## Background
Materials, pharmacy and quality laboratories dry and degas samples that air or strong heat would spoil. They need a benchtop laboratory vacuum oven that works with the pump they already own. We expect to make 400 a year.

We are an equipment maker with sheet-metal, machining, welding and assembly shops. Outside suppliers cover castings, forgings, mouldings, rubber, glass, plating and electrical parts.

## Goals
- Hold at least 40 litres, with two shelves. Each carries 5 kg and a tray 250 x 380 mm, 40 mm high; at the widest setting 180 mm stays clear between them.
- Keep samples at any temperature from 40 to 200 °C.
- Reach 1 mbar within 15 minutes on a 3 m³/h pump.
- Show the samples through a window at least 175 mm square, and the vacuum on a dial at least 100 mm across.
- Shut and seal by hand, without a tool; open at least 110°.
- Shut off the pump line, and admit air or nitrogen gradually.
- Let a technician change heaters, sensors, seals and window with hand tools.

## Constraints
- Bench 750 mm deep; at most 600 mm wide, 950 mm high and 70 kg.
- 120 V, 15 A outlet (NEMA 5-15), at most 12 A continuous.
- Pump hose 3/8 inch, vent hose 1/4 inch. A second gauge joins by an SAE J513 45° flare, 7/16-20, with the chamber under vacuum.
- Full atmospheric load when hot: factor 1.5 on yield for the chamber, 4 on strength for glass. Overpressure stays below 0.1 bar.
- Controls touched in use stay below 60 °C. If temperature control fails, no chamber wall passes 300 °C.
- A 100 N push on the gauge does no damage.
- Indoor use, with air, nitrogen and water vapour; no corrosive or flammable vapours.

**Design reasoning**

## What the atmosphere does to a 40-litre box

At 1 mbar the outside air presses with almost 0.101 N/mm². On a door sealed along a 315 mm square that is 0.101 x 315² = 10 kN. This force is far larger than a hand-tightened clamp gives, so the clamp only has to start the seal, and the door must then be free to move inward. The opposite case is nitrogen left on with the vent open. A bought relief valve opens at 0.07 bar, when the outward push is 0.007 x 315² = 0.7 kN.

The outlet sets the heat. I take 1,200 W, or 10 A at 120 V.

## Main choices

| Choice | Taken | Alternative and why it loses |
|---|---|---|
| Chamber | Square, 312 mm inside, 455 deep, 3 mm walls with hoops | Plain walls need about 7 mm: 32 kg of wall against 22 kg with hoops. A drum needs no hoops, but takes about a 340 mm bore for the two trays, plus a rolled shell, curved heaters and curved insulation |
| Door | Hung at its middle on a yoke, one clamp | A plain hinge holds one edge out while vacuum draws the rest in. Four clamps seal evenly but mean four operations at each opening |
| Heat | Elements outside the walls | Elements inside need sealed leads and sit in sample vapour |
| Gauge | Above the cabinet | The strip below the door is 106 mm high; the gauge's back flange is 151 mm |

## Thin walls, sixteen bars

An unsupported 3 mm wall, taken as a clamped strip, would see 0.101 x 312² / (2 x 3²) = 546 MPa. Hoops of 25 x 8 mm bar at 108 mm pitch leave 100 mm spans, and the same sum gives 56 MPa. With hoop bending included I estimate a peak of 85 MPa, against about 138 MPa yield for 304 at 230 °C, which the walls will need for samples at 200 °C. The back is 8 mm plate without ribs: 0.287 x 0.101 x 312² / 8² = 44 MPa.

The front hoop is also the mounting collar. Twelve screws through ceramic spacers join it to a recessed steel surround, so little heat reaches the painted front. The rear legs sit on slots in the base, because the hot chamber grows aft by about 17 x 10⁻⁶ x 210 x 433 = 1.5 mm.

## A door that finds its own seat

The yoke hinges at the left and carries the door on two pivots on its centreline. The bolt stands 407 mm from the hinge and the pivots 205 mm, so the door gets twice the bolt's force. A stop screw in the nut is set for 1.2 kN in the bolt, which puts 2.4 kN on the door. That takes about 0.2 x 1,200 x 0.0095 = 2.3 N·m.

The yoke is 25 x 10 mm S355 bar. Its weakest section is at the pivot, where pin and screw holes leave about 650 mm³: 600 N x 202 mm / 650 = 186 MPa, half of yield.

The silicone gasket is 10 mm high and squeezed 1.5 mm by the clamp. Vacuum draws the door in about another 1.2 mm; the yoke simply follows.

The frame is cast aluminium, milled on its sealing faces. The pane is tempered glass, 12 mm thick and sealed on a 222 mm square: 0.287 x 0.101 x 222² / 12² = 10 MPa, against about 120 MPa strength. New glass of 7 mm would just reach factor 4; I keep the margin for scratches.

## Warming samples where no air carries heat

Four bought 300 W elements, bent to a U, straddle the chamber between the hoops. They lie on 3 mm aluminium spreaders, which carry heat round the sides, roof and floor. Shelves take it from the runners and by radiation. The 35 mm ceramic fibre board covers about 0.97 m²; at 0.08 W/m·K and 180 K it loses 0.97 x 0.08 x 180 / 0.035 = 400 W of the 1,200 W. Door, window, collar and pipes lose more, which is still to be added up.

A capillary thermostat controls the heat. With the walls at 220 °C I estimate the shelves at only 190 °C. For 200 °C the walls need about 20 + 200 x 180 / 170 = 232 °C, so the dial goes up to 235 °C. A separate 250 °C cut-out with a 280 °C fuse stands behind it.

## Gas lines

Two needle valves on the right side serve pump and vent. Each lifts 6 mm in six turns from a 6 mm seat. They slide onto their pipes over O-rings, and their bracket is slotted to follow the hot chamber.

The gauge stands on a hard-drawn 316 riser. A 100 N push at the gauge's top, 357 mm above the boss, puts about 320 MPa on its thread root, against 515 MPa yield; annealed tube would bend. The tee's side fitting holds a self-closing core for the second gauge.

## Pieces for 400 ovens a year

Few shapes here earn their own tool, so most start as sheet, bar or board.

| Pieces | Material | Process | What it asks of the shape |
|---|---|---|---|
| Cabinet, door cover | DC01, painted | Laser, fold, weld | Corner reliefs, holes clear of bends |
| Chamber, runners, legs | 304 | Laser, fold, TIG | Seams the torch can reach |
| Hoops | 304 | Sawn bar | One length, overlapping ends |
| Shelves | 5052 | Turret punch, fold | Even hole grid, plain margins |
| Spreaders | 3003 | Laser, fold | One shape for both sides |
| Yoke | S355 | Bent bar, reamed | Generous bends |
| Door frame | A356 | Sand cast, milled | Draft, fillets, blind screw holes |
| Gasket, window seals | Silicone | Compression moulded | Flash clear of sealing lines |
| Pins, stems, fittings | Steel, 304, brass | Turned | Thread reliefs, lead-ins |
| Insulation | Ceramic fibre board | Sawn, routed or laser cut | Plain outlines |

Bought parts include heaters, thermostats, gauge, relief valve, glass, weld bungs, switch, lamp, terminals and levelling feet.

## Building it round a heavy core

1. Weld the chamber; fit spreaders, heaters, cut-out, floor insulation and sensor.
2. Stand it mouth up, set the spacers in the collar, lower the open cabinet over it and screw it on.
3. Fit back and controls, and wire while top and base are off.
4. Fit base, pipes, side and roof insulation, then the top.
5. Bolt on hinge and clamp; hang the assembled door.
6. Add gauge and valves, then test earthing, leakage and temperature.

With gauge and tee unscrewed, the cabinet top lifts off above 240 mm. Once the roof and side insulation and the braces are out, and the leads are unplugged from below with the base off, the heaters lift out upward.

## Against the brief

| Target | Verdict |
|---|---|
| 40 litres | Met: 312 x 312 x 455 = 44 litres |
| Trays, 180 mm clear | Met: 286 mm between runners, shelves 425 deep, 214 mm clear, 50 mm over the upper shelf |
| 5 kg a shelf | Met: about 15 MPa in the folded lips and 19 MPa between the holes of a drawn shelf, against about 75 MPa yield at 200 °C |
| Samples 40 to 200 °C | To be tested: the dial's 235 °C is only 3 °C above what the walls need by estimate, and 15 °C below the cut-out, which must not trip in normal running; the test fixes the top setting, and must also show the overshoot at 40 °C |
| 1 mbar in 15 minutes | To be tested: 44 / 50 x ln 1,013 = 6 minutes before line losses |
| Window, dial | Sizes met: 198 mm square, 112 mm; a shelf at the top level is seen only from below, so its samples stay hidden: trays to be watched go on the two lower levels, 100 mm clear, where the upper tray's rim stands 30 mm above the chamber's axis and the window's edge 99 mm, so one looks in over 69 mm; the buyer must be asked whether upper samples may stay hidden at the widest setting |
| Hand sealing | To be tested: 2.3 N·m is hard on a 19 mm barrel; finger-tight must start the seal, or the nut needs a wider grip |
| Opening 110° | Met: yoke stops at 238° |
| Pump shut-off, gradual gas | Gradual gas met: vent flow rises over about the first two of six turns. Shut-off to be tested: steel cone on brass seat |
| Service by hand tools | Met: lift-off top, screwed base and window retainer, push-in gasket |
| Bench 750 mm, 600 wide, 950 high | Met: 685 deep, 510 wide, 840 high |
| 70 kg | Missed: 77 kg |
| Supply | Met: 10 A, NEMA 5-15 plug |
| Hoses, second gauge | Met: 3/8 and 1/4 inch barbs, 7/16-20 flare with self-closing core; the gauge's connection needs a core depressor |
| Chamber factor 1.5 | To be tested: estimate 1.6; the hot cast door frame is not worked out yet |
| Glass factor 4 | Met: 12 |
| Overpressure 0.1 bar | To be tested: relief opens at 0.07 bar, but must also pass the full nitrogen flow; the highest supply pressure it can serve must be worked out before release |
| Controls below 60 °C | To be tested on clamp nut, dial and valve knobs; door cover estimated at 53 °C |
| Walls below 300 °C | To be tested: estimate 272 °C |
| 100 N on gauge | To be tested: riser at 0.6 of yield, roof round its boss not worked out |
| Air, nitrogen, water vapour | Met: stainless, aluminium, brass, silicone and FKM inside |

The square chamber is what the mass pays for. Will the buyer accept 77 kg? If not, the drum comes back: its wall, 3 mm thick, would weigh about 12 kg and the mounting collar it still needs 2 kg, against 22 kg for walls and hoops. That leaves 77 - 8 = 69 kg, so the drum oven's full mass must be added up before it is chosen. The door swivels 4.8° one way but only 0.9° before it touches its buffer, so the hinge must be set carefully. The gasket bears on the bare rim with no metal stop, at 10,000 / (4 x 315 x 3) = 2.6 N/mm² under vacuum; if hot endurance tests show cuts or lasting set, the door needs a stop. Bare, the window would reach 133 °C within reach of a hand, so a second pane of 4 mm tempered glass stands 18 mm in front of it. Two upright silicone strips, glued to the door cover, carry it and let room air rise behind it. It may still reach about 80 °C, too hot to rest a hand on, and the window behind it runs hotter than it would bare: how warm both get has to be tested, and a hot-surface label goes beside the pane. Pulled too far, a shelf could drop a hot load, so two pegs under it meet teeth on its runners after 180 mm; lifted by 10 mm, it still comes out. The model below has the square chamber and no drum, and the label is not in it yet; the buyer's answers on mass and on hidden upper samples hold up its release.

design.py (build123d, millimetres) builds the pieces and their assembly, and ends with product, the parts list, where each made piece names the folder of its shop programs. Its other words: bodies: what moves as one, the first standing still; joins: how the copies of a body hold; joints: a tree, each at 0 in the pose drawn; after: joints that move first; holds_by: the pair that keeps a setting, or hand, or load; lifts_off: kept on by its weight, or free to be pulled out; stops: copies that meet at the end of a range; cables: drawn only; order: each copy with the way it comes from, and how far; show: about six seconds of the product at work; comes_out: pulls right out; along: threaded on before the wire is fixed; in_place: wound, tied or threaded where it sits; carries: the load of its use; yearly: how many are made in a year; spec: the ratings, loads, sizes and flows of such a product; harnesses: wires and cables with their ends, holds and runs, cut to length. Part 1 of 3:

FILE: design.py
"""Benchtop vacuum oven, 44 litres, 120 V 1200 W, with a floating door on a clamped yoke."""
from math import radians, tan

from build123d import *


# Threads: major diameter, pitch
M4, M5, M6, M8 = (4, 0.7), (5, 0.8), (6, 1), (8, 1.25)
NPT = (13.72, 1.411)  # 1/4-18 NPT, ASME B1.20.1, at every taper joint
NPT_FULL, TAPER = 7.5, 1 / 16  # a male thread's length to its full diameter, and its taper
PORT_THREAD = (12, 1.5)  # hose connectors, sealed by a copper washer
FLARE_THREAD = (11.11, 1.27)  # 7/16-20 UNF: SAE J513 flare for 1/4 tube
CORE_THREAD = (5.3, 0.7)  # 5V1 valve core
CLAMP_THREAD = (9.52, 1.588)  # 3/8-16 UNC
BONNET_THREAD, STEM_THREAD = (16, 1), (8, 1)
CLEAR = {3: 3.4, 4: 4.5, 5: 5.5, 8: 9}
PIPE_GRIP, PIPE_THREAD_L, PIPE_D, PIPE_BORE, PIPE_HOLE = 9, 13, 14, 8, 16

# Cabinet
WIDTH, HEIGHT, FOOT = 450, 517, 15
DEPTH = 540
SKIN, PANEL, LIP = 1, 1.5, 18  # sheet gauges, and the flange of base and back
INSIDE = WIDTH - 2 * SKIN
FIT = 0.3  # round each panel that goes into the coated cabinet
INNER_W = INSIDE - 2 * FIT
SPLIT_Z = 240  # above this the cabinet lifts off, for heaters, phial and cut-out
TOP_H = FOOT + HEIGHT - SPLIT_Z
MID = FOOT + HEIGHT - WIDTH / 2  # height of the chamber's axis
RECESS, RECESS_DEPTH = 372, 18
SURROUND_T, SURROUND_GAP, BREAK_D, BREAK_L = 2, 2, 8, 10  # a gap and ceramic spacers keep the front cool
BREAK_SEAT, BREAK_SUNK = 8.3, 2  # the spacers stand in counterbores of the collar
SLAB_Y = RECESS_DEPTH + SURROUND_T
COLLAR_Y = SLAB_Y + BREAK_L - BREAK_SUNK
SURROUND_SCREWS = [(x, 178) for x in (-123, 0, 123)]  # on each of the four sides
STILE_X, BACKING = 205, (25, 8, 360)  # tapped bars behind hinge and clevis
SEAM, PILOT = 11, 3.2  # sheet screws: distance from the edge, pilot hole
BASE_SCREWS = [(y, FOOT + SEAM) for y in (50, 260, 470)]
BACK_SCREWS = [(DEPTH - SEAM, z) for z in (50, 210, 270, 500)]
LIP_SCREWS = [(PANEL + SEAM, z) for y, z in BACK_SCREWS[2:]]
SIDE_SCREWS, TOP_SCREWS = BASE_SCREWS + BACK_SCREWS[:2], BACK_SCREWS[2:] + LIP_SCREWS
BASE_END = DEPTH - LIP - 0.5
FEET = [(x, y) for x in (-195, 195) for y in (40, 485)]
NUT_PILOT = 10.5  # hole for a DIN 929 M8 weld nut
LEDGE_W, LEDGE_H, LEDGE_L = 24, 18, 500
LAP_W, LAP_SCREW = 32, (SLAB_Y + LEDGE_L / 2, SPLIT_Z + 9)  # strip behind the split
TIE_Y, TIE_D, TIE_DROP = (135, 243, 351, 459), 5, 11  # cable tie holes in the ledges

# Chamber
CHAMBER, WALL, WALL_R, RIM_Y = 318, 3, 5, 6
CHAMBER_L, ROOF_H, END_T = 455, 80, 8  # the roof's seams lie open between two runners
HALF, END_Y = CHAMBER / 2, RIM_Y + CHAMBER_L
REAR_Y = END_Y + END_T
RIB_H, RIB_T, RIB_PITCH = 25, 8, 108
RIB_Y = [COLLAR_Y + k * RIB_PITCH for k in (1, 2, 3)]
BAYS = [COLLAR_Y + RIB_T / 2 + (k + 0.5) * RIB_PITCH for k in range(4)]  # midway between the hoops
BOSS_D, BOSS_L, BOSS_RIM, BOSS_RIM_T = 20, 20, 24, 2
REAR_PORT = (0, 20)  # in the back wall, from the axis
PORT_OFFSET, PORT_Z = 24, -93  # vacuum and vent in the right wall, from their bay's middle
PORTS = [(y + PORT_OFFSET, MID + PORT_Z) for y in BAYS[1:3]]
LEG_X, LEG_W, LEG_H, LEG_T, LEG_TOE, LEG_HOLE, LEG_SLOT = 120, 30, 170, 4, 32, 22, 8
RUNNER, RUNNER_H, RUNNER_L, LEVELS = 13, 20, 420, (-126, -12, 102)  # three levels for two shelves
SHELF_W, SHELF_L, SHELF_T, SHELF_LIP, SHELF_LIP_W = 305, 425, 2, 14, 260  # the lips pass between the runners' teeth
SHELF_Y = END_Y - SHELF_L / 2
PERF_D, PERF_PITCH, PERF_COUNT = 6, 10.5, (25, 36)
SHELF_TRAVEL, TOOTH = 180, (10, 12)  # a drawn shelf's pegs meet the runners' teeth; reach and length of a tooth
PEGS = [(x, RUNNER_L / 2 - TOOTH[1] - SHELF_TRAVEL - M4[0] / 2) for x in (-138, 138)]
SLAB, JACKET, BACK_SLAB_W, SLAB_NOTCH = 35, HALF + RIB_H, 428, (42, 72, 9)  # the slabs lie on the ribs
SLAB_PLAY = 3
SLAB_L, SLAB_W = DEPTH - SKIN - SLAB - SLAB_PLAY - SLAB_Y, INSIDE - 2 * SLAB_PLAY
SIDE_SLAB_W = 2 * JACKET + SLAB_PLAY
BAY_TOP = MID - JACKET - SLAB_PLAY - SLAB

# Heating: in each bay a heater straddles the chamber on two aluminium spreaders; offsets are from the bay's middle
SPREADER_T, SPREADER_W, STUD_ROOM, BOSS_ROOM = 3, 88, 14, 28
HEATER_OFFSET, HEATER_D, HEATER_END = -4, 8, -226
HEATER_X = HALF + SPREADER_T + HEATER_D / 2
HEATER_TAB = 14  # keeps the leads off the sheath
BRACE_W, BRACE_L, BRACE_T, HEEL_OFFSET, STUD_OFFSET, BRACE_STUDS = 26, 150, 2, 19.5, 6.5, (-45, 45)  # offsets from the heater's axis
SENSOR_OFFSET, SENSOR_Z, SENSOR_STUDS = 28, 45, (-26, 26)  # phial on the right and cut-out on the left of the second bay
BULB_D, BULB_L, CLIP_T, CLIP_REACH = 6.4, 100, 0.6, 12
BULB_X, BULB_Y, BULB_Z = HALF + SPREADER_T + CLIP_T + BULB_D / 2, BAYS[1] + SENSOR_OFFSET + CLIP_REACH, MID + SENSOR_Z - BULB_L / 2
LIMIT_TAB = 13  # height of the cut-out's tabs
STUD_L, SHORT_STUD_L, CLINCH_L, EARTH_STUD_L, STUD_FLANGE, STUD_SEAT = 20, 10, 10, 16, 12, 1

# Door; depths are counted from the insulating pad's front face
DOOR, COVER_H, WINDOW, WINDOW_R = 344, 32, 200, 7
FRAME, FRAME_T, FRAME_R = 338, 40, 10  # it touches the cover nowhere
GLASS, GLASS_T, GLASS_R = 230, 12, 8
PANE_T, PANE_STRIP = 4, (12, 210, 8)  # an outer pane keeps hands off the hot one; width, length and height of its strips
APERTURE, POCKET_R = 198, 10
SEAL_T, SEAL_SET, SEAL_H = 3, 2.4, 8  # over its bead, free and squeezed, and over its lip
SEAL_WEB, SEAL_BEAD, SEAL_BEAD_W = 2, GLASS - 4, 4
SEAT, LAND = GLASS + 4, 266
LAND_DEPTH, STEP_DEPTH = 6.5, 15  # insulation fills the step round the land
SEAT_DEPTH = LAND_DEPTH + 2 * SEAL_SET + GLASS_T
DISH, DISH_R, DISH_DEPTH, DISH_DRAFT = 274, 16, 8, 20
RETAINER_T, RETAINER_SCREWS = 3, [(x, 125) for x in (-90, 0, 90)]  # on each side
BLIND = (11, 14)  # thread and drill depths of the frame's blind holes
COVER_SCREW = 164
GASKET_W, GASKET_H, GROOVE_W, GROOVE_DEPTH = 17.5, 10, 17, 6.5
GASKET_PAD, GASKET_SLOT, GASKET_WEB, GASKET_LIFT = 9, 2, 1.2, 1.3
SQUEEZE = 1.5  # 15% by the clamp, as drawn; the 10 kN of full vacuum make it 27%
SEAL_LINE, SEAL_LINE_R = CHAMBER - WALL, 10
FRAME_Y = RIM_Y + SQUEEZE - GASKET_H + GROOVE_DEPTH - FRAME_T

# Hinge, yoke and pivots
BAR_W, YOKE_T, YOKE_H, YOKE_X, YOKE_R, BAR_EDGE, END_R = 25, 10, 322, 183, 16, 1, 6
PIVOT_Y, PLAY = -64, 0.2
BORE, PIN_D, PIN_HEAD, PIN_HEAD_T, HINGE_PIN_L, PIVOT_PIN_L = 8, 7.9, 11, 2, 18, 24.5
PIN_NECK, PIN_GROOVE = 6.5, 4.5  # a screw's tip, set with threadlocker, keeps each pin by this groove
BUSH_SEAT, BUSH_D, BUSH_RIM, BUSH_RIM_T = 10, 10.04, 16, 1.5
EAR_T, EAR_R, HINGE_BOLTS = 6, 8, (-98, 98)
HINGE_HOLE = 10.5  # wide for M8: the bracket is tilted until the hung door is centred
BUFFER_X, BUFFER_D, BUFFER_L, BUFFER_STUD = 150, 10, 12, 8  # keeps the door's hinge side from leading into the mouth
DOUBLER_T, DOUBLER_L = 6, 296  # stitch welded on the bracket's upright
EAR_Z = YOKE_H / 2 + PLAY + BUSH_RIM_T  # inner face of an ear
BLOCK_W, BLOCK_T, SADDLE_L = 26, 12, 24
BLOCK_FOOT, BLOCK_FOOT_T, BLOCK_R, BLOCK_SCREWS = 64, 8, 5.5, (-24, 24)
BLOCK_Z = YOKE_H / 2 - YOKE_T - SKIN - PLAY - BUSH_RIM_T  # outer face of a block
BLOCK_MID = BLOCK_Z - BLOCK_T / 2
BLOCK_NOSE, BLOCK_BACK = BAR_W / 2 + SKIN, FRAME_Y + STEP_DEPTH - PIVOT_Y
HINGE_GROOVE, PIVOT_GROOVE = [t + BUSH_RIM_T + 2 * PLAY + YOKE_T / 2 for t in (EAR_T, BLOCK_T + SKIN)]
NOTCH = (31, 18)  # in the cover, round each block

# Clamp
CLAMP_X, SWING_Y, SWING_PIN = 202, -23, 6
CLEVIS_W, CLEVIS_H, CLEVIS_L, CLEVIS_GAP, CLEVIS_BASE, CLEVIS_SCREWS = 34, 25, 35, 14, 6, (-7.5, 7.5)
STRIKE_W, STRIKE_TOP, STRIKE_SCREW = 36, 35, 25
LUG_L, LUG_H, LUG_T, LUG_SLOT, LUG_R, LUG_SEAT, LUG_SEAT_DEPTH = 40, 26, 12, 14, 2.5, 24, 1
EYE_D, EYE_L, BOLT_L, BOLT_THREAD_L = 13.5, 16, 68, 26
NUT_FLANGE, NUT_FLANGE_T = 22, 2
NUT_D, NUT_BARREL, NUT_AF, NUT_HEX, NUT_NOSE, NUT_L, NUT_BLIND = 19, 19, 16, 28, 12, 34, (22, 25)
STOP_SCREW_L, STOP_GAP = 16, 2.8  # set with threadlocker to meet the bolt's end at 1.2 kN, half of what the yoke bears
NUT_Y = PIVOT_Y - BAR_W / 2 + LUG_SEAT_DEPTH
E_CLIP_Z = CLEVIS_H + 1  # under the clevis pin's head

# Gauge line
RISER_Y, TEE_Z, TEE_L, TEE_D, BRANCH, BRANCH_ANGLE, TAPE_L = 48, 635, 61, 19, 28, -38, 7
RISER_Z = MID + HALF - WALL + BOSS_L - PIPE_GRIP
RISER_L = TEE_Z - TEE_L / 2 + PIPE_GRIP - RISER_Z
GAUGE_Y, GAUGE_Z, BEZEL, LENS, GAUGE_BACK, GAUGE_T, DIAL_DEPTH = 6, 764, 132, 112, 151, 62, 12
FITTING_AF, FITTING_HEX, FLARE_L, FLARE_TIP = 16, 6, 13, 6.5
CORE_DEPTH, CORE_SEAT, CORE_BORE, CORE_CONE = 8, 9.2, 3.9, 17  # ISO 20562 core chamber: depths of thread and seat, throat, seat angle
CORE_SLOPE = 2 * tan(radians(CORE_CONE / 2))
GROMMET_D, GROMMET_HOLE, GROMMET_LIP = 20, 18, 2

# Needle valves; heights are counted from the side port
PORT_PIPE_L, VALVE_W, VALVE_PORT, VALVE_BOTTOM, VALVE_TOP = 80, 25, 27.5, -30, 32
VALVE_BORE, ORIFICE, VALVE_SEAT, LIFT = 10, 6, -5, 6
PORT_BLIND, BONNET_BLIND, SEAL_WASHER_T = (12.5, 16), (10, 12), 1.5
SOCKET_D, SOCKET_L, SPIGOT_D, PIPE_GLAND_D, PIPE_GLAND_Z, PIPE_RING_BORE = 13, 12, 12.9, 10.75, 3.5, 10.5  # the valve slides onto its pipe
BONNET_AF, BONNET_H, BONNET_L = 22, 8, 8
PISTON_D, PISTON_Z, GLAND_D, GLAND_Z, GLAND_W = 9.92, 6, 7.75, 9.5, 2
RING_BORE, CORD, LEAD_IN_Z, LEAD_IN_L = 7.5, 1.5, 17.5, tan(radians(60))  # O-rings enter by a 30 degree lead-in and are squeezed 24%
SHAFT, FLAT, FLAT_L, SHAFT_Z, STEM_TOP = 6.35, 0.8, 10, 42, 57  # 1/4 inch control shaft with a flat
PUMP_HOSE, VENT_HOSE, BARB_L, BARBS = (9.5, 7), (6.4, 4), 6, 3  # 3/8 and 1/4 inch hose, bore
PIPE_X, PIPE_Y = HALF - WALL + BOSS_L - PIPE_GRIP, END_Y + BOSS_L - PIPE_GRIP
VALVE_X = PIPE_X + PORT_PIPE_L - PIPE_GRIP + VALVE_PORT
VALVE_SCREW, PORT_HOLE, CONNECTOR_HOLE = 19, 19, 23  # wide holes: pipes and valves move aft with the hot chamber
BRACKET_W, BRACKET_H, BRACKET_L, BRACKET_SCREW = 56, 36, 138, 14  # carries both valves
BRACKET_Z = MID + PORT_Z + VALVE_BOTTOM
BRACKET_SCREWS = [(y, BRACKET_Z - BRACKET_SCREW) for y, z in PORTS]

# Controls
PLATE_W, PLATE_H, PLATE_R, CONTROL_Z = 204, 57, 4, 59
SWITCH_X, SWITCH_HOLE, LAMP_X, LAMP_HOLE, DIAL_X, DIAL_HOLE = -8, (27, 30), 26, 8, 71, 9
DIAL_SCREWS, TICKS, TICK_R, TICK_L, LINE, ENGRAVE = (-16, 16), range(-45, 226, 30), 22, 6, 0.8, 0.3
KNOB_D, KNOB_H, SKIRT_D, SKIRT_H, KNOB_BORE_L, KNOB_SCREW_Z, KNOB_Y = 24, 24, 26, 4, 15, 8, -4
CAP_D, CAP_SEAT, CAP_DEPTH = 20.7, 21, 0.8
FLUTES, FLUTE_D, FLUTE_R, FLUTE_L = 18, 4, 13.5, 12
INDEX_R = 6.5  # index line on the cap
INLET_Z, GLAND_X, FUSE_X, EARTH_X, TERMINAL_SCREWS = 56, -155, -85, (-180, 150), (-45, 45)
SIDE_EARTH, BASE_EARTH = (465, 48), (120, 420)
VENT_SLOT, VENT_X = (30, 4), range(70, 121, 10)
PLUG = (-620, 300, 12)

CUT = Mode.SUBTRACT
FWD, AFT, RIGHT, LEFT, DOWN = Rot(90, 0, 0), Rot(-90, 0, 0), Rot(0, 90, 0), Rot(0, -90, 0), Rot(180, 0, 0)
QUARTERS = [Rot(0, 0, a) for a in (0, 90, 180, 270)]


# Features, along z of the current locations
def rod(d, z0, z1, mode=Mode.ADD):
    with Locations((0, 0, (z0 + z1) / 2)):
        Cylinder(d / 2, z1 - z0, mode=mode)


def cone(d0, d1, z0, z1, mode=Mode.ADD):
    with Locations((0, 0, (z0 + z1) / 2)):
        Cone(d0 / 2, d1 / 2, z1 - z0, mode=mode)


def pad(w, h, z0, z1, mode=Mode.ADD):
    with Locations((0, 0, (z0 + z1) / 2)):
        Box(w, h, z1 - z0, mode=mode)


def blind_hole(d, depth):
    rod(d, -depth, 0, CUT)
    cone(0, d, -depth - d / 2 / tan(radians(59)), -depth, CUT)


def core(thread):
    return round(thread[0] - thread[1], 1)


def tapped_hole(thread, length, depth):
    blind_hole(core(thread), depth)
    rod(thread[0], -length, 0, CUT)


def four_sides(points):
    return [turn * Pos(point) for turn in QUARTERS for point in points]


# Shapes that several pieces start from
def square(size, r, z0, z1, draft=0):
    with BuildPart() as p:
        with BuildSketch(Plane.XY.offset(z0)):
            RectangleRounded(size, size, r)
        extrude(amount=z1 - z0, taper=draft)
    return p.part


def turned(*profile):
    """A solid of revolution through (diameter, z) points."""
    with BuildPart() as p:
        with BuildSketch(Plane.XZ):
            Polygon((0, profile[0][1]), *[(d / 2, z) for d, z in profile], (0, profile[-1][1]), align=None)
        revolve(axis=Axis.Z)
    return p.part


def hexagon(flats, z0, z1):
    with BuildPart() as p:
        with BuildSketch(Plane.XY.offset(z0)):
            RegularPolygon(flats / 2, 6, major_radius=False)
        extrude(amount=z1 - z0)
    return p.part


def channel(w, h, t, r=None):
    """Section of a sheet with two legs bent up at the inner radius r, one thickness if not given."""
    r = r or t
    with BuildSketch() as s:
        with Locations((0, h)):
            RectangleRounded(w, 2 * h, r + t)
            RectangleRounded(w - 2 * t, 2 * (h - t), r, mode=CUT)
        Rectangle(w, 2 * h, mode=Mode.INTERSECT)
    return s.sketch


def angle(w, h, t, r=None):
    with BuildSketch() as s:
        with Locations((w, 0)):
            add(channel(2 * w, h, t, r))
        Rectangle(2 * w, 2 * h, mode=Mode.INTERSECT)
    return s.sketch


def pan(w, length, h, t):
    """Four flanges folded up, with relieved, nearly closed corners."""
    with BuildPart() as p:
        for plane, across, along in ((Plane.XZ, w, length), (Plane.YZ, length, w)):
            with BuildSketch(plane):
                add(channel(across, h, t))
            extrude(amount=along / 2 - 2.5 * t, both=True)
            with BuildSketch(plane), Locations((0, h / 2 + 1.25 * t)), GridLocations(across - t, 0, 2, 1):
                Rectangle(t, h - 2.5 * t)
            extrude(amount=along / 2 - 1.25 * t, both=True)
    return p.part


# Cabinet
def make_cabinet_top():
    with BuildPart() as p:
        with BuildSketch(Plane.XZ.offset(-PANEL - FIT)):
            add(channel(WIDTH, TOP_H, SKIN))
        extrude(amount=DEPTH - PANEL - FIT, dir=(0, 1, 0))
        with Locations((0, RISER_Y)):
            Hole(GROMMET_HOLE / 2)
        with Locations([Pos(0, y, FOOT + HEIGHT - z) * RIGHT for y, z in TOP_SCREWS + [LAP_SCREW]]):
            Hole(CLEAR[5] / 2)
    return p.part


def make_front_lip():
    with BuildPart() as p:
        with BuildSketch(Plane.XZ.offset(-PANEL)):
            add(channel(INNER_W, TOP_H - 2 * FIT, SKIN))
        extrude(amount=LIP, dir=(0, 1, 0))
        with Locations([Pos(0, y, FOOT + HEIGHT - SKIN - FIT - z) * RIGHT for y, z in LIP_SCREWS]):
            Hole(PILOT / 2)
    return p.part


def make_lap_strip():
    with BuildPart() as p:
        with Locations((LAP_SCREW[0], SPLIT_Z)):
            pad(LEDGE_L, LAP_W, 0, SKIN)
        with Locations(LAP_SCREW):
            Hole(PILOT / 2)
    return p.part


def make_cabinet_side():
    with BuildPart() as p:
        with BuildSketch():
            with Locations((PANEL, FOOT)):
                Rectangle(DEPTH - PANEL, SPLIT_Z - FOOT, align=Align.MIN)
            with Locations(SIDE_SCREWS):
                Circle(CLEAR[4] / 2, mode=CUT)
        extrude(amount=SKIN)
    return p.part


def make_valve_side():
    with BuildPart() as p:
        add(make_cabinet_side())
        for places, d in ((PORTS, PORT_HOLE), (BRACKET_SCREWS, PILOT)):
            with Locations(places):
                Hole(d / 2)
    return p.part


def control_holes(ease=0):
    with Locations((SWITCH_X, 0)):
        Rectangle(SWITCH_HOLE[0] + ease, SWITCH_HOLE[1] + ease, mode=CUT)
    for x, d in [(LAMP_X, LAMP_HOLE + ease), (DIAL_X, DIAL_HOLE), *[(DIAL_X + x, CLEAR[3]) for x in DIAL_SCREWS]]:
        with Locations((x, 0)):
            Circle(d / 2, mode=CUT)


CLEVIS_HOLES = [(x, 0) for x in CLEVIS_SCREWS] + [(0, STRIKE_SCREW)]
HINGE_HOLES = [(0, z) for z in HINGE_BOLTS]


def make_cabinet_front():
    with BuildPart() as p:
        with BuildSketch() as s:
            with Locations((0, (WIDTH - HEIGHT) / 2)):
                Rectangle(WIDTH, HEIGHT)
            fillet(s.vertices().group_by(Axis.Y)[-1], 2 * SKIN)
            Rectangle(RECESS, RECESS, mode=CUT)
            for x, holes, d in ((-STILE_X, HINGE_HOLES, CLEAR[8]), (STILE_X, CLEVIS_HOLES, CLEAR[5])):
                with Locations((x, 0)), Locations(holes):
                    Circle(d / 2, mode=CUT)
            with Locations((0, CONTROL_Z - MID)):
                control_holes()
        extrude(amount=PANEL)
    return p.part


def make_surround():
    with BuildPart() as p:
        add(pan(RECESS + 2 * SURROUND_T, RECESS + 2 * SURROUND_T, SLAB_Y - PANEL, SURROUND_T))
        add(square(CHAMBER + 2 * SURROUND_GAP, WALL_R + WALL + SURROUND_GAP, 0, SURROUND_T), mode=CUT)
        with Locations(four_sides(SURROUND_SCREWS)):
            Hole(CLEAR[5] / 2)  # wide for M4, as the hot collar grows
    return p.part


def backing_bar(holes, thread):
    with BuildPart() as p:
        pad(BACKING[0], BACKING[2], -BACKING[1], 0)
        with Locations(holes):
            Hole(thread[0] / 2)
    return p.part


def make_hinge_backing():
    return backing_bar(HINGE_HOLES, M8)


def make_clevis_backing():
    return backing_bar(CLEVIS_HOLES, M5)


def make_ledge():
    with BuildPart() as p:
        with BuildSketch(Plane.XZ):
            add(channel(LEDGE_W, LEDGE_H, SKIN))
        extrude(amount=LEDGE_L, dir=(0, 1, 0))
        with BuildSketch(Plane.YZ), Locations([(y - SLAB_Y, TIE_DROP) for y in TIE_Y]):
            Circle(TIE_D / 2)
        extrude(amount=LEDGE_W, both=True, mode=CUT)
    return p.part


def make_base():
    with BuildPart() as p:
        with Locations((0, (PANEL + BASE_END) / 2)):
            add(pan(INNER_W, BASE_END - PANEL - 2 * FIT, LIP, PANEL))
        with Locations(FEET):
            Hole(NUT_PILOT / 2)
        with BuildSketch(), Locations((-LEG_X, REAR_Y + LEG_HOLE), (LEG_X, REAR_Y + LEG_HOLE)):
            SlotOverall(LEG_SLOT, CLEAR[4], rotation=90)
        extrude(amount=PANEL, mode=CUT)
        with Locations([Pos(0, y, z - FOOT) * RIGHT for y, z in BASE_SCREWS]):
            Hole(PILOT / 2)
    return p.part


def make_back_panel():
    with BuildPart() as p:
        with Locations((0, (WIDTH - HEIGHT - SKIN) / 2)):
            add(pan(INNER_W, HEIGHT - SKIN - 2 * FIT, LIP, SKIN))
        with BuildSketch():
            with Locations(REAR_PORT):
                Circle(BOSS_RIM / 2)  # passes over the relief valve
            for xs, d in (([GLAND_X], 16.3), ([FUSE_X], 12.3), (TERMINAL_SCREWS, CLEAR[4])):
                with Locations([(x, INLET_Z - MID) for x in xs]):
                    Circle(d / 2)
            with Locations([(x, INLET_Z - MID) for x in VENT_X]):
                SlotOverall(*VENT_SLOT, rotation=90)
        extrude(amount=SKIN, mode=CUT)
        with Locations([Pos(0, z - MID, DEPTH - y) * RIGHT for y, z in BACK_SCREWS]):
            Hole(PILOT / 2)
    return p.part


# Chamber
def make_chamber_trough():
    with BuildPart() as p:
        with BuildSketch(Plane.XZ):
            add(channel(CHAMBER, CHAMBER - ROOF_H, WALL, WALL_R))
        extrude(amount=CHAMBER_L, dir=(0, 1, 0))
        with Locations([Pos(0, y - RIM_Y, HALF + PORT_Z) * RIGHT for y, z in PORTS]):
            rod(BOSS_D + PLAY, 0, HALF, CUT)
    return p.part


def make_chamber_roof():
    with BuildPart() as p:
        with BuildSketch(Plane.XZ):
            add(channel(CHAMBER, ROOF_H, WALL, WALL_R))
        extrude(amount=CHAMBER_L, dir=(0, 1, 0))
        with Locations((0, RISER_Y - RIM_Y)):
            Hole((BOSS_D + PLAY) / 2)
    return p.part


def make_chamber_back():
    with BuildPart() as p:
        add(square(CHAMBER, WALL_R + WALL, 0, END_T))
        with Locations(REAR_PORT):
            Hole((BOSS_D + PLAY) / 2)
    return p.part


def make_rib():
    """Four make a hoop, each overlapping the next one's end."""
    with BuildPart() as p:
        with Locations((RIB_H / 2, RIB_H / 2)):
            pad(CHAMBER + RIB_H, RIB_H, -RIB_T, 0)
    return p.part


def make_collar_bar():
    with BuildPart() as p:
        add(make_rib())
        with Locations((0, -HALF)), Locations(SURROUND_SCREWS):
            CounterBoreHole(M4[0] / 2, BREAK_SEAT / 2, BREAK_SUNK)
    return p.part


def make_leg():
    with BuildPart() as p:
        with BuildSketch(Plane.YZ):
            add(angle(LEG_TOE, LEG_H, LEG_T, WALL_R))
        extrude(amount=LEG_W / 2, both=True)
        with Locations((0, LEG_HOLE)):
            Hole(M4[0] / 2)
    return p.part


def make_runner():
    """A channel, whose upper flange keeps a drawn shelf from tipping; teeth on the lower one stop its pegs."""
    with BuildPart() as p:
        with BuildSketch(Plane.XZ):
            add(channel(RUNNER_H, RUNNER, PANEL))
        extrude(amount=RUNNER_L / 2, both=True)
        with Locations(((RUNNER_H - PANEL) / 2, 0)), GridLocations(0, RUNNER_L - TOOTH[1], 1, 2):
            pad(PANEL, TOOTH[1], RUNNER - 1, RUNNER + TOOTH[0])
    return p.part


def make_shelf():
    with BuildPart() as p:
        with BuildSketch(Plane.YZ):
            add(channel(SHELF_L, SHELF_LIP, SHELF_T))
        extrude(amount=SHELF_LIP_W / 2, both=True)
        pad(SHELF_W, SHELF_L - 6 * SHELF_T, 0, SHELF_T)
        with GridLocations(PERF_PITCH, PERF_PITCH, *PERF_COUNT):
            rod(PERF_D, -1, SHELF_T + 1, CUT)
        with Locations(PEGS):
            Hole(M4[0] / 2)
    return p.part


def make_spreader():
    """Lies on a side wall and on half of roof and floor; turned over, it fits the other side."""
    reach = HALF + SPREADER_T
    with BuildPart() as p:
        with BuildSketch(Plane.XZ):
            add(channel(2 * reach, reach - STUD_ROOM / 2, SPREADER_T, WALL_R + WALL))
        extrude(amount=SPREADER_W / 2, both=True)
        with Locations([(z, HEATER_OFFSET + STUD_OFFSET) for z in BRACE_STUDS], Pos(0, HEATER_OFFSET - STUD_OFFSET, reach - BRACE_STUDS[1]) * RIGHT):
            Hole(STUD_ROOM / 2)
        with Locations([(s * SENSOR_Z + z, SENSOR_OFFSET) for s in (-1, 1) for z in SENSOR_STUDS]):
            Hole(M4[0] / 2)
        with BuildSketch(), Locations((PORT_Z, PORT_OFFSET + SPREADER_W / 2)):
            SlotCenterToCenter(SPREADER_W, BOSS_ROOM, rotation=90)
        extrude(amount=SPREADER_T, mode=CUT)
        with Locations(Pos(0, RISER_Y - BAYS[0], reach) * RIGHT):
            Hole(BOSS_ROOM / 2)
    return p.part


def make_brace():
    """A clamp that stands on its heel and presses a heater's leg or crown onto the spreader."""
    with BuildPart() as p:
        with BuildSketch(Plane.XZ):
            add(angle(BRACE_W, HEATER_D + BRACE_T, BRACE_T))
        extrude(amount=BRACE_L / 2, both=True)
        with Locations([(HEEL_OFFSET - STUD_OFFSET, y) for y in BRACE_STUDS]):
            Hole(CLEAR[4] / 2)
    return p.part


def slab(w, length, holes=()):
    with BuildPart() as p:
        Box(w, length, SLAB, align=(Align.CENTER, Align.MIN, Align.MIN))
        for place in holes:
            with Locations(place):
                Hole(PIPE_HOLE / 2)
    return p.part


TOP_PASSES = [(0, RISER_Y - SLAB_Y)]
BACK_PASSES = [(REAR_PORT[0], MID + REAR_PORT[1] - BAY_TOP)]
BOTTOM_PASSES = [(s * HEATER_X, y + HEATER_OFFSET - SLAB_Y) for s in (-1, 1) for y in BAYS]
BOTTOM_PASSES += [(BULB_X, BULB_Y - SLAB_Y), (-HALF - SPREADER_T - LIMIT_TAB, BAYS[1] + SENSOR_OFFSET - SLAB_Y)]
PIPE_SLOTS, PIPE_SLOT = [(SIDE_SLAB_W / 2, y - SLAB_Y) for y, z in PORTS], (2 * (JACKET + SLAB_PLAY + PORT_Z + 10), 20, 9)
BOTTOM_NOTCHES = [(x, SLAB_L) for x in (-LEG_X, 0, LEG_X)]


def make_side_slab():
    return slab(SIDE_SLAB_W, SLAB_L)


def make_valve_slab():
    """Slotted from below, to lift off the pipes."""
    with BuildPart() as p:
        add(make_side_slab())
        with BuildSketch(), Locations(PIPE_SLOTS):
            RectangleRounded(*PIPE_SLOT)
        extrude(amount=SLAB, mode=CUT)
    return p.part


def make_top_slab():
    return slab(SLAB_W, SLAB_L, TOP_PASSES)


def make_back_slab():
    return slab(BACK_SLAB_W, SLAB_W, BACK_PASSES)


def make_bottom_slab():
    with BuildPart() as p:
        add(slab(SLAB_W, SLAB_L, BOTTOM_PASSES))
        with BuildSketch(), Locations(BOTTOM_NOTCHES):
            RectangleRounded(*SLAB_NOTCH)
        extrude(amount=SLAB, mode=CUT)
    return p.part


# Door
def seal_loop(w, z0, z1):
    with BuildPart() as p:
        add(square(SEAL_LINE + w, SEAL_LINE_R + w / 2, z0, z1))
        add(square(SEAL_LINE - w, SEAL_LINE_R - w / 2, z0, z1), mode=CUT)
    return p.part


def dish(beyond=0):
    """The as-cast hollow in the door's inner face."""
    grow = beyond * tan(radians(DISH_DRAFT))
    with BuildPart() as p:
        add(square(DISH + 2 * grow, DISH_R + grow, -FRAME_T - beyond, DISH_DEPTH - FRAME_T, DISH_DRAFT))
        fillet(p.edges().group_by(Axis.Z)[-1], 5)
    return p.part


BLOCK_HOLES = [(x, y) for x in BLOCK_SCREWS for y in (-BLOCK_MID, BLOCK_MID)]
COVER_HOLES = [(0, COVER_SCREW), (0, -COVER_SCREW)]


def make_door_frame():
    with BuildPart() as p:
        add(square(FRAME, FRAME_R, -FRAME_T, -STEP_DEPTH))
        add(square(LAND, POCKET_R, -STEP_DEPTH, -LAND_DEPTH))
        add(square(SEAT, POCKET_R, -SEAT_DEPTH, 0), mode=CUT)
        add(square(APERTURE, POCKET_R, -FRAME_T, 0), mode=CUT)
        add(dish(), mode=CUT)
        add(seal_loop(GROOVE_W, -FRAME_T, GROOVE_DEPTH - FRAME_T), mode=CUT)
        for depth, holes, thread in ((STEP_DEPTH, COVER_HOLES, M4), (LAND_DEPTH, four_sides(RETAINER_SCREWS), M4), (STEP_DEPTH, BLOCK_HOLES, M5)):
            with Locations((0, 0, -depth)), Locations(holes):
                tapped_hole(thread, *BLIND)
    return p.part


def make_door_gasket():
    """Two legs grip in the groove. The pad between them hangs on thin webs, so that it follows the rim
    under a light clamp; then it lands on the groove's floor and bears the vacuum."""
    with BuildPart() as p:
        add(seal_loop(GASKET_W, 0, GASKET_H))
        add(seal_loop(GASKET_PAD + 2 * GASKET_SLOT, 0, GASKET_H - GASKET_WEB), mode=CUT)
        add(seal_loop(GASKET_PAD, GASKET_LIFT, GASKET_H))
        levels = p.edges().filter_by(Plane.XY).group_by(Axis.Z)
        fillet(levels[0] + levels[1] + levels[2], 0.7)
    return p.part


def make_door_pad():
    with BuildPart() as p:
        add(square(FRAME, FRAME_R, 0, STEP_DEPTH))
        add(square(LAND + 2, POCKET_R, 0, STEP_DEPTH), mode=CUT)
        with BuildSketch():
            Rectangle(BLOCK_FOOT + 2, 2 * BLOCK_Z + 2)
            with GridLocations(0, FRAME, 1, 2):
                SlotCenterToCenter(FRAME - 2 * COVER_SCREW, BREAK_SEAT, rotation=90)
        extrude(amount=STEP_DEPTH, mode=CUT)
    return p.part


def make_window_seal():
    """One seals behind the glass, one cushions it in front; narrow beads press on it, and the lips centre it."""
    with BuildPart() as p:
        add(square(SEAT, POCKET_R, 0, SEAL_H))
        add(square(GLASS, GLASS_R, SEAL_WEB, SEAL_H), mode=CUT)
        add(square(SEAL_BEAD, POCKET_R, SEAL_WEB, SEAL_T))
        add(square(SEAL_BEAD - 2 * SEAL_BEAD_W, POCKET_R - SEAL_BEAD_W, SEAL_WEB, SEAL_T), mode=CUT)
        add(square(APERTURE, POCKET_R, 0, SEAL_WEB), mode=CUT)
    return p.part


def make_retainer():
    with BuildPart() as p:
        add(square(LAND, POCKET_R, 0, RETAINER_T))
        add(square(WINDOW + 6, POCKET_R, 0, RETAINER_T), mode=CUT)
        with Locations(four_sides(RETAINER_SCREWS)):
            Hole(CLEAR[4] / 2)
    return p.part


def make_door_cover():
    with BuildPart() as p:
        add(pan(DOOR, DOOR, COVER_H, SKIN))
        add(square(WINDOW, WINDOW_R, 0, SKIN), mode=CUT)
        with Locations((0, BLOCK_MID), (0, -BLOCK_MID)):
            pad(*NOTCH, 0, SKIN, CUT)
        with Locations(COVER_HOLES):
            Hole(CLEAR[4] / 2)
    return p.part


def make_pivot_block():
    with BuildPart() as p:
        with BuildSketch() as s:
            with Locations((0, BLOCK_BACK)):
                Rectangle(BLOCK_W, BLOCK_NOSE + BLOCK_BACK, align=(Align.CENTER, Align.MAX))
                Rectangle(BLOCK_FOOT, BLOCK_FOOT_T, align=(Align.CENTER, Align.MAX))
            fillet(s.vertices().group_by(Axis.Y)[1].sort_by(Axis.X)[1:3], BLOCK_R)
        extrude(amount=-BLOCK_T)
        Hole(BUSH_SEAT / 2)
        with Locations([Pos(x, 0, -BLOCK_T / 2) * FWD for x in BLOCK_SCREWS]):
            Hole(CLEAR[5] / 2)
    return p.part


# Hinge and yoke
def make_hinge_bracket():
    with BuildPart() as p:
        with BuildSketch(Plane.YZ):
            add(channel(2 * (EAR_Z + EAR_T), BAR_W / 2 - PIVOT_Y, EAR_T, EAR_R))
        extrude(amount=BAR_W / 2, both=True)
        fillet(p.edges().filter_by(Axis.Y).group_by(Axis.Z)[-1], END_R)
        with Locations(HINGE_HOLES):
            Hole(HINGE_HOLE / 2)
        with Locations(Pos(0, 0, -PIVOT_Y) * FWD):
            Hole(BUSH_SEAT / 2)
    return p.part


def make_hinge_doubler():
    with BuildPart() as p:
        pad(BAR_W, DOUBLER_L, 0, DOUBLER_T)
        with Locations(HINGE_HOLES):
            Hole(HINGE_HOLE / 2)
    return p.part


def make_yoke():
    """The long arms spring to the height of ears and blocks."""
    tip, bow, arm = -STILE_X - BAR_W / 2, YOKE_X - YOKE_T / 2, (YOKE_H - YOKE_T) / 2
    with BuildPart() as p:
        with BuildLine(Plane.XZ):
            FilletPolyline((tip, -arm), (bow, -arm), (bow, arm), (tip, arm), radius=YOKE_R)
        with BuildSketch(Plane.YZ.offset(tip)), Locations((0, -arm)):
            RectangleRounded(BAR_W, YOKE_T, BAR_EDGE)
        sweep()
        with BuildSketch(), Locations((tip, 0)):
            RectangleRounded(WIDTH, BAR_W + 0.02, END_R, align=(Align.MIN, Align.CENTER))
        extrude(amount=YOKE_H, both=True, mode=Mode.INTERSECT)
        with Locations((-STILE_X, 0), (0, 0)):
            Hole(BORE / 2)
        screws = [Pos(x, 0, z) * FWD for x in (-STILE_X, 0) for z in (arm, -arm)]
        with Locations(screws):
            rod(M4[0], 0, BAR_W, CUT)
        with Locations(screws[:2]):  # run on through, to hold the yoke for milling
            Hole(core(M4) / 2)
        with Locations(Pos(BUFFER_X, BAR_W / 2, arm) * AFT):
            tapped_hole(M4, *BLIND)
    return p.part


def make_saddle():
    """Wear clip between the yoke and a pivot bush."""
    with BuildPart() as p:
        with BuildSketch(Plane.YZ):
            add(channel(YOKE_T + 2 * SKIN + PLAY, SADDLE_L, SKIN))
        extrude(amount=BLOCK_W / 2, both=True)
        Hole(CLEAR[5] / 2)
        with Locations(Pos(0, 0, BLOCK_NOSE) * FWD):
            rod(CLEAR[8], 0, YOKE_T, CUT)
    return p.part


def bush(length):
    with BuildPart() as p:
        rod(BUSH_RIM, -BUSH_RIM_T, 0)
        rod(BUSH_D, 0, length - PLAY)
        chamfer(p.edges().sort_by(Axis.Z)[-1], 0.3)
        Hole(BORE / 2)
    return p.part


def make_hinge_bush():
    return bush(EAR_T)


def make_pivot_bush():
    return bush(BLOCK_T)


def pin(length, groove):
    with BuildPart() as p:
        rod(PIN_HEAD, -PIN_HEAD_T, 0)
        rod(PIN_D, 0, length)
        chamfer([p.edges().sort_by(Axis.Z)[i] for i in (0, -1)], 0.5)
        rod(PIN_D, groove - PIN_GROOVE / 2, groove + PIN_GROOVE / 2, CUT)
        rod(PIN_NECK, 0, length)
    return p.part


def make_hinge_pin():
    return pin(HINGE_PIN_L, HINGE_GROOVE)


def make_pivot_pin():
    return pin(PIVOT_PIN_L, PIVOT_GROOVE)


# Clamp
def make_lug():
    """A fork whose sunk seat keeps the nut's flange from sliding out."""
    with BuildPart() as p:
        with BuildSketch() as s:
            with Locations((YOKE_X - CLAMP_X + LUG_L / 2, 0)):
                Rectangle(LUG_L, LUG_H)
            with Locations((LUG_L / 2 - CLAMP_THREAD[0] / 2, 0)):
                SlotOverall(LUG_L, LUG_SLOT, mode=CUT)
            fillet(s.vertices().group_by(Axis.X)[-1], LUG_R)
        extrude(amount=-LUG_T)
        pad(LUG_SEAT, LUG_H, -LUG_SEAT_DEPTH, 0, CUT)
    return p.part


def make_clevis():
    with BuildPart() as p:
        pad(CLEVIS_W, CLEVIS_H, 0, CLEVIS_L)
        pad(CLEVIS_W, CLEVIS_GAP, CLEVIS_BASE, CLEVIS_L, CUT)
        with Locations(CLEVIS_HOLES[:2]):
            Hole(CLEAR[5] / 2)
        with Locations(Pos(CLAMP_X - STILE_X, 0, -SWING_Y - PANEL) * FWD):
            Hole((SWING_PIN + PLAY / 2) / 2)
    return p.part


def make_clevis_plate():
    with BuildPart() as p:
        with BuildSketch(), Locations((0, STRIKE_TOP)):
            RectangleRounded(STRIKE_W, STRIKE_TOP + CLEVIS_H / 2, 1, align=(Align.CENTER, Align.MAX))
        extrude(amount=PANEL)
        with Locations(CLEVIS_HOLES):
            Hole(CLEAR[5] / 2)
    return p.part


def make_swing_bolt():
    with BuildPart() as p:
        rod(EYE_D, -EYE_L / 2, EYE_L / 2)
        rod(CLAMP_THREAD[0], 0, BOLT_L)
        chamfer([p.edges().sort_by(Axis.Z)[i] for i in (0, -1)], 1.2)
        with Locations(FWD):
            Hole((SWING_PIN + PLAY) / 2)
    return p.part


def make_clamp_nut():
    """Flange, knurled barrel and hexagon; a stop screw in the nose limits the pull on the yoke."""
    with BuildPart() as p:
        rod(NUT_FLANGE, 0, NUT_FLANGE_T)
        rod(NUT_D, 0, NUT_BARREL)
        add(hexagon(NUT_AF, NUT_BARREL, NUT_HEX))
        rod(NUT_NOSE, NUT_HEX, NUT_L)
        chamfer([p.edges().sort_by(Axis.Z)[i] for i in (0, -1)], 0.5)
        Hole(M6[0] / 2)
        with Locations(DOWN):
            tapped_hole(CLAMP_THREAD, *NUT_BLIND)
    return p.part


# Pipes, fittings and valves
NPT_CREST = [(NPT[0] - (NPT_FULL - 1) * TAPER, 1), (NPT[0], NPT_FULL)]  # diameter, length from the end


def nipple(length):
    return turned((NPT[0] - 2, 0), *NPT_CREST, (NPT[0], PIPE_THREAD_L + 3), (PIPE_D, PIPE_THREAD_L + 4), (PIPE_D, length))


def pipe(length):
    with BuildPart() as p:
        with Locations(Pos(), Pos(0, 0, length) * DOWN):
            add(nipple(length / 2))
        Hole(PIPE_BORE / 2)
    return p.part


def make_riser():
    return pipe(RISER_L)


def make_rear_pipe():
    return pipe(PORT_PIPE_L)


def make_valve_pipe():
    shoulder = PORT_PIPE_L - PIPE_THREAD_L
    with BuildPart() as p:
        add(nipple(shoulder))
        rod(SPIGOT_D, shoulder, PORT_PIPE_L)
        chamfer(p.edges().sort_by(Axis.Z)[-1], 0.5)
        with Locations((0, 0, PORT_PIPE_L - PIPE_GLAND_Z)):
            rod(SPIGOT_D, -GLAND_W / 2, GLAND_W / 2, CUT)
            rod(PIPE_GLAND_D, -GLAND_W / 2, GLAND_W / 2)
        Hole(PIPE_BORE / 2)
    return p.part


def spigot(thread, length, tip=None):
    """A male thread on a shoulder at z = 0, with its relief and lead-in."""
    d, pitch = thread
    step, relief = round(0.7 * pitch, 1), round(1.6 * pitch, 1)
    root = d - 2 * step
    tip = tip or root
    crest = [(x, length - z) for x, z in reversed(NPT_CREST)] if thread == NPT else [(d, length - (d - tip) / 2)]
    return turned((root, 0), (root, relief), (d, relief + step), *crest, (tip, length))


def fitting(thread, nose, bore):
    with BuildPart() as p:
        add(hexagon(FITTING_AF, 0, FITTING_HEX))
        add(DOWN * spigot(thread, PIPE_THREAD_L))
        add(Pos(0, 0, FITTING_HEX) * nose)
        Hole(bore / 2)
    return p.part


def make_flare_fitting():
    """The core's thread wedges its PTFE band into the cone."""
    mouth = core(CORE_THREAD)
    with BuildPart() as p:
        add(fitting(NPT, spigot(FLARE_THREAD, FLARE_L, FLARE_TIP), CORE_BORE))
        with Locations((0, 0, FITTING_HEX + FLARE_L)):
            rod(CORE_THREAD[0], -CORE_DEPTH, 0, CUT)
            rod(mouth, -CORE_SEAT, 0, CUT)
            cone(CORE_BORE, mouth, -CORE_SEAT - (mouth - CORE_BORE) / CORE_SLOPE, -CORE_SEAT, CUT)
    return p.part


def hose_connector(hose, bore):
    barbs = [point for k in range(1, BARBS + 1) for point in ((hose, k * BARB_L), (hose + 1, k * BARB_L + 0.5))]
    return fitting(PORT_THREAD, turned((hose, 0), *barbs, (hose - 0.4, (BARBS + 1) * BARB_L)), bore)


def make_pump_connector():
    return hose_connector(*PUMP_HOSE)


def make_vent_connector():
    return hose_connector(*VENT_HOSE)


def make_valve_body():
    with BuildPart() as p:
        with Locations((0, (VALVE_W / 2 - VALVE_PORT) / 2)):
            pad(VALVE_W, VALVE_W / 2 + VALVE_PORT, VALVE_BOTTOM, VALVE_TOP)
        rod(VALVE_BORE, VALVE_SEAT + 1, VALVE_TOP, CUT)
        rod(VALVE_BORE - 0.2, VALVE_SEAT, 0, CUT)
        cone(VALVE_BORE, VALVE_BORE + 2, LEAD_IN_Z, LEAD_IN_Z + LEAD_IN_L, CUT)
        with Locations((0, 0, VALVE_TOP)):
            tapped_hole(BONNET_THREAD, *BONNET_BLIND)
        with Locations(Pos(0, 0, VALVE_BOTTOM) * DOWN):
            tapped_hole(PORT_THREAD, *PORT_BLIND)
            rod(ORIFICE, VALVE_BOTTOM, 0, CUT)
        with Locations(Pos(0, -VALVE_PORT, 0) * FWD):
            blind_hole(SOCKET_D - 0.2, SOCKET_L + 1)
            rod(SOCKET_D, -SOCKET_L, 0, CUT)
            cone(SOCKET_D, SOCKET_D + 2, -LEAD_IN_L, 0, CUT)
            rod(ORIFICE, -VALVE_PORT, 0, CUT)
        with Locations(Pos(0, -VALVE_SCREW, VALVE_BOTTOM) * DOWN):
            tapped_hole(M4, *BLIND)
    return p.part


def make_valve_bracket():
    stem = VALVE_X - WIDTH / 2
    with BuildPart() as p:
        with BuildSketch(Plane.XZ):
            add(angle(BRACKET_W, BRACKET_H, PANEL))
        extrude(amount=BRACKET_L / 2, both=True)
        with BuildSketch(), GridLocations(0, RIB_PITCH, 1, 2):
            with Locations((stem, 0)):
                Circle(CONNECTOR_HOLE / 2)
            with Locations((stem - VALVE_SCREW, 0)):
                SlotOverall(LEG_SLOT, CLEAR[4], rotation=90)  # its screw is just seated, with threadlocker: the valve follows the hot chamber
        extrude(amount=PANEL, mode=CUT)
        with GridLocations(0, RIB_PITCH, 1, 2), Locations(Pos(0, 0, BRACKET_SCREW) * RIGHT):
            Hole(CLEAR[5] / 2)
    return p.part


def make_bonnet():
    with BuildPart() as p:
        add(hexagon(BONNET_AF, -BONNET_H, 0))
        add(spigot(BONNET_THREAD, BONNET_L))
        Hole(STEM_THREAD[0] / 2)
    return p.part


def make_valve_stem():
    shoulder, neck = VALVE_TOP - BONNET_L - LIFT, ORIFICE + 2
    with BuildPart() as p:
        add(turned((ORIFICE - 2, VALVE_SEAT - 2), (neck, VALVE_SEAT + 2), (neck, PISTON_Z - 1), (PISTON_D, PISTON_Z), (PISTON_D, shoulder)))
        rod(PISTON_D, GLAND_Z - GLAND_W / 2, GLAND_Z + GLAND_W / 2, CUT)
        rod(GLAND_D, PISTON_Z, shoulder)
        add(Pos(0, 0, shoulder) * spigot(STEM_THREAD, SHAFT_Z - shoulder, SHAFT))
        rod(SHAFT, SHAFT_Z, STEM_TOP)
        chamfer(p.edges().sort_by(Axis.Z)[-1], 0.5)
        with Locations((0, -SHAFT / 2)):
            pad(SHAFT, 2 * FLAT, STEM_TOP - FLAT_L, STEM_TOP, CUT)
    return p.part


# Controls
def make_control_plate():
    with BuildPart() as p:
        with BuildSketch():
            RectangleRounded(PLATE_W, PLATE_H, PLATE_R)
            control_holes(ease=1.2)
        extrude(amount=SKIN)
        with Locations([Pos(DIAL_X, 0) * Rot(0, 0, a) * Pos(TICK_R, 0) for a in TICKS]):
            pad(TICK_L, LINE, SKIN - ENGRAVE, SKIN, CUT)
    return p.part


FLUTE_PLACES = [tuple(place.position)[:2] for place in PolarLocations(FLUTE_R, FLUTES, 180 / FLUTES)]


def make_knob():
    with BuildPart() as p:
        add(turned((SKIRT_D, 0), (SKIRT_D, SKIRT_H - 1), (KNOB_D, SKIRT_H), (KNOB_D, KNOB_H - 0.5), (KNOB_D - 1, KNOB_H)))
        rod(CAP_SEAT, KNOB_H - CAP_DEPTH, KNOB_H, CUT)
        with Locations(FLUTE_PLACES):
            rod(FLUTE_D, KNOB_H - FLUTE_L, KNOB_H, CUT)
        with Locations(DOWN):
            blind_hole(SHAFT + 0.05, KNOB_BORE_L)
        with Locations(Pos(0, 0, KNOB_SCREW_Z) * FWD):
            rod(M4[0], 0, KNOB_D, CUT)
    return p.part


def make_knob_cap():
    with BuildPart() as p:
        rod(CAP_D, 0, SKIN)
        with Locations((0, INDEX_R)):
            pad(LINE, TICK_L, SKIN - ENGRAVE, SKIN, CUT)
    return p.part


# Bought parts
def make_pan_screw(d, length, head, high):
    with BuildPart() as p:
        rod(head, 0, high)
        fillet(p.edges().sort_by(Axis.Z)[-1], 0.6 * high)
        with Locations(QUARTERS[:2]):
            pad(0.5 * head, 0.12 * head, high / 2, high, CUT)
        rod(d, -length, 0)
    return p.part


def make_socket_screw(d, length, head=0):
    with BuildPart() as p:
        rod(d, -length, 0)
        if head:
            rod(head, 0, d)
        add(hexagon(0.8 * d, d / 2, d) if head else hexagon(d / 2, -d / 2, 0), mode=CUT)
    return p.part


def make_nut(d, flats, high):
    with BuildPart() as p:
        add(hexagon(flats, 0, high))
        add(turned((flats, 0), (1.2 * flats, 0.06 * flats), (1.2 * flats, high - 0.06 * flats), (flats, high)), mode=Mode.INTERSECT)
        Hole(d / 2)
    return p.part


def make_weld_nut():
    with BuildPart() as p:
        add(make_nut(8, 14, 5.6))
        rod(NUT_PILOT - 0.1, -0.9, 0)
        Hole(4)
    return p.part


def make_hex_bolt(d, length, flats, high):
    with BuildPart() as p:
        add(make_nut(d, flats, high))
        rod(d, -length, high)
    return p.part


def make_round(d, length, bore=0):
    with BuildPart() as p:
        rod(d, 0, length)
        if bore:
            Hole(bore / 2)
    return p.part


def make_weld_stud(length):
    with BuildPart() as p:
        rod(STUD_FLANGE, 0, STUD_SEAT)
        rod(M4[0], 0, length)
    return p.part


def make_boss():
    with BuildPart() as p:
        rod(BOSS_RIM, -BOSS_RIM_T, 0)
        rod(BOSS_D, 0, BOSS_L)
        Hole(11.1 / 2)
        rod(NPT[0], BOSS_L - PIPE_THREAD_L, BOSS_L, CUT)
    return p.part


def make_clevis_pin():
    return turned((SWING_PIN, -28), (SWING_PIN, -E_CLIP_Z), (5, -E_CLIP_Z), (5, 0.75 - E_CLIP_Z), (SWING_PIN, 0.75 - E_CLIP_Z), (SWING_PIN, 0), (9, 0), (9, 1.5))


def make_e_clip():
    with BuildPart() as p:
        add(make_round(11, 0.7, 5))
        with Locations((4, 0)):
            pad(8, 4.2, 0, 0.7, CUT)
    return p.part


def make_buffer():
    return turned((M4[0], -BUFFER_STUD), (M4[0], 0), (BUFFER_D, 0), (BUFFER_D, BUFFER_L))


def make_pane_strip():
    with BuildPart() as p:
        pad(PANE_STRIP[0], PANE_STRIP[1], 0, PANE_STRIP[2])
    return p.part


def make_grommet():
    with BuildPart() as p:
        rod(GROMMET_D, -SKIN - GROMMET_LIP, GROMMET_LIP)
        fillet(p.edges().filter_by(GeomType.CIRCLE), 1)
        rod(GROMMET_D, -SKIN, 0, CUT)
        rod(GROMMET_HOLE, -SKIN, 0)
        Hole(PIPE_D / 2)
    return p.part


CORE_BAND, CORE_BARREL = (11.3, 9.9), 3.4  # depths of the PTFE band under the fitting's tip

def make_valve_core():
    return turned((1.2, -19), (1.2, -17), (CORE_BARREL, -16), (CORE_BARREL, -CORE_BAND[1]), (4.1, -CORE_BAND[1]), (4.1, -7),
                  (CORE_THREAD[0], -7), (CORE_THREAD[0], -3.5), (1.8, -3.5), (1.8, -0.5))


def make_core_seal():
    with BuildPart() as p:
        add(turned(*[(core(CORE_THREAD) - (depth - CORE_SEAT) * CORE_SLOPE + 0.06, -depth) for depth in CORE_BAND]))
        rod(CORE_BARREL, -CORE_BAND[0], 0, CUT)
    return p.part


def make_relief_valve():
    with BuildPart() as p:
        add(make_hex_bolt(PIPE_D, 0, 19, 32))
        rod(NPT[0], 0, PIPE_THREAD_L, CUT)
        rod(PIPE_BORE, 24, 32, CUT)
    return p.part


def make_p_clip():
    with BuildPart() as p:
        with BuildSketch(Plane.XZ):
            with Locations((CLIP_REACH, 0)):
                Rectangle(CLIP_REACH + 6, 2 * CLIP_T, align=(Align.MAX, Align.MIN))
            with Locations((CLIP_REACH, CLIP_T + BULB_D / 2)):
                Circle(BULB_D / 2 + CLIP_T)
                Circle(BULB_D / 2, mode=CUT)
        extrude(amount=6, both=True)
        Hole(CLEAR[4] / 2)
    return p.part


def make_o_ring(bore):
    with BuildPart() as p:
        Torus((bore + CORD) / 2, CORD / 2)
    return p.part


def make_foot():
    with BuildPart() as p:
        add(turned((30, 0), (30, 3), (14, 6), (M8[0], 6), (M8[0], 30)))
        add(hexagon(13, 5, 10))
    return p.part


TEE_ENDS = [Pos(0, 0, TEE_L / 2), DOWN * Pos(0, 0, TEE_L / 2), FWD * Pos(0, 0, BRANCH)]
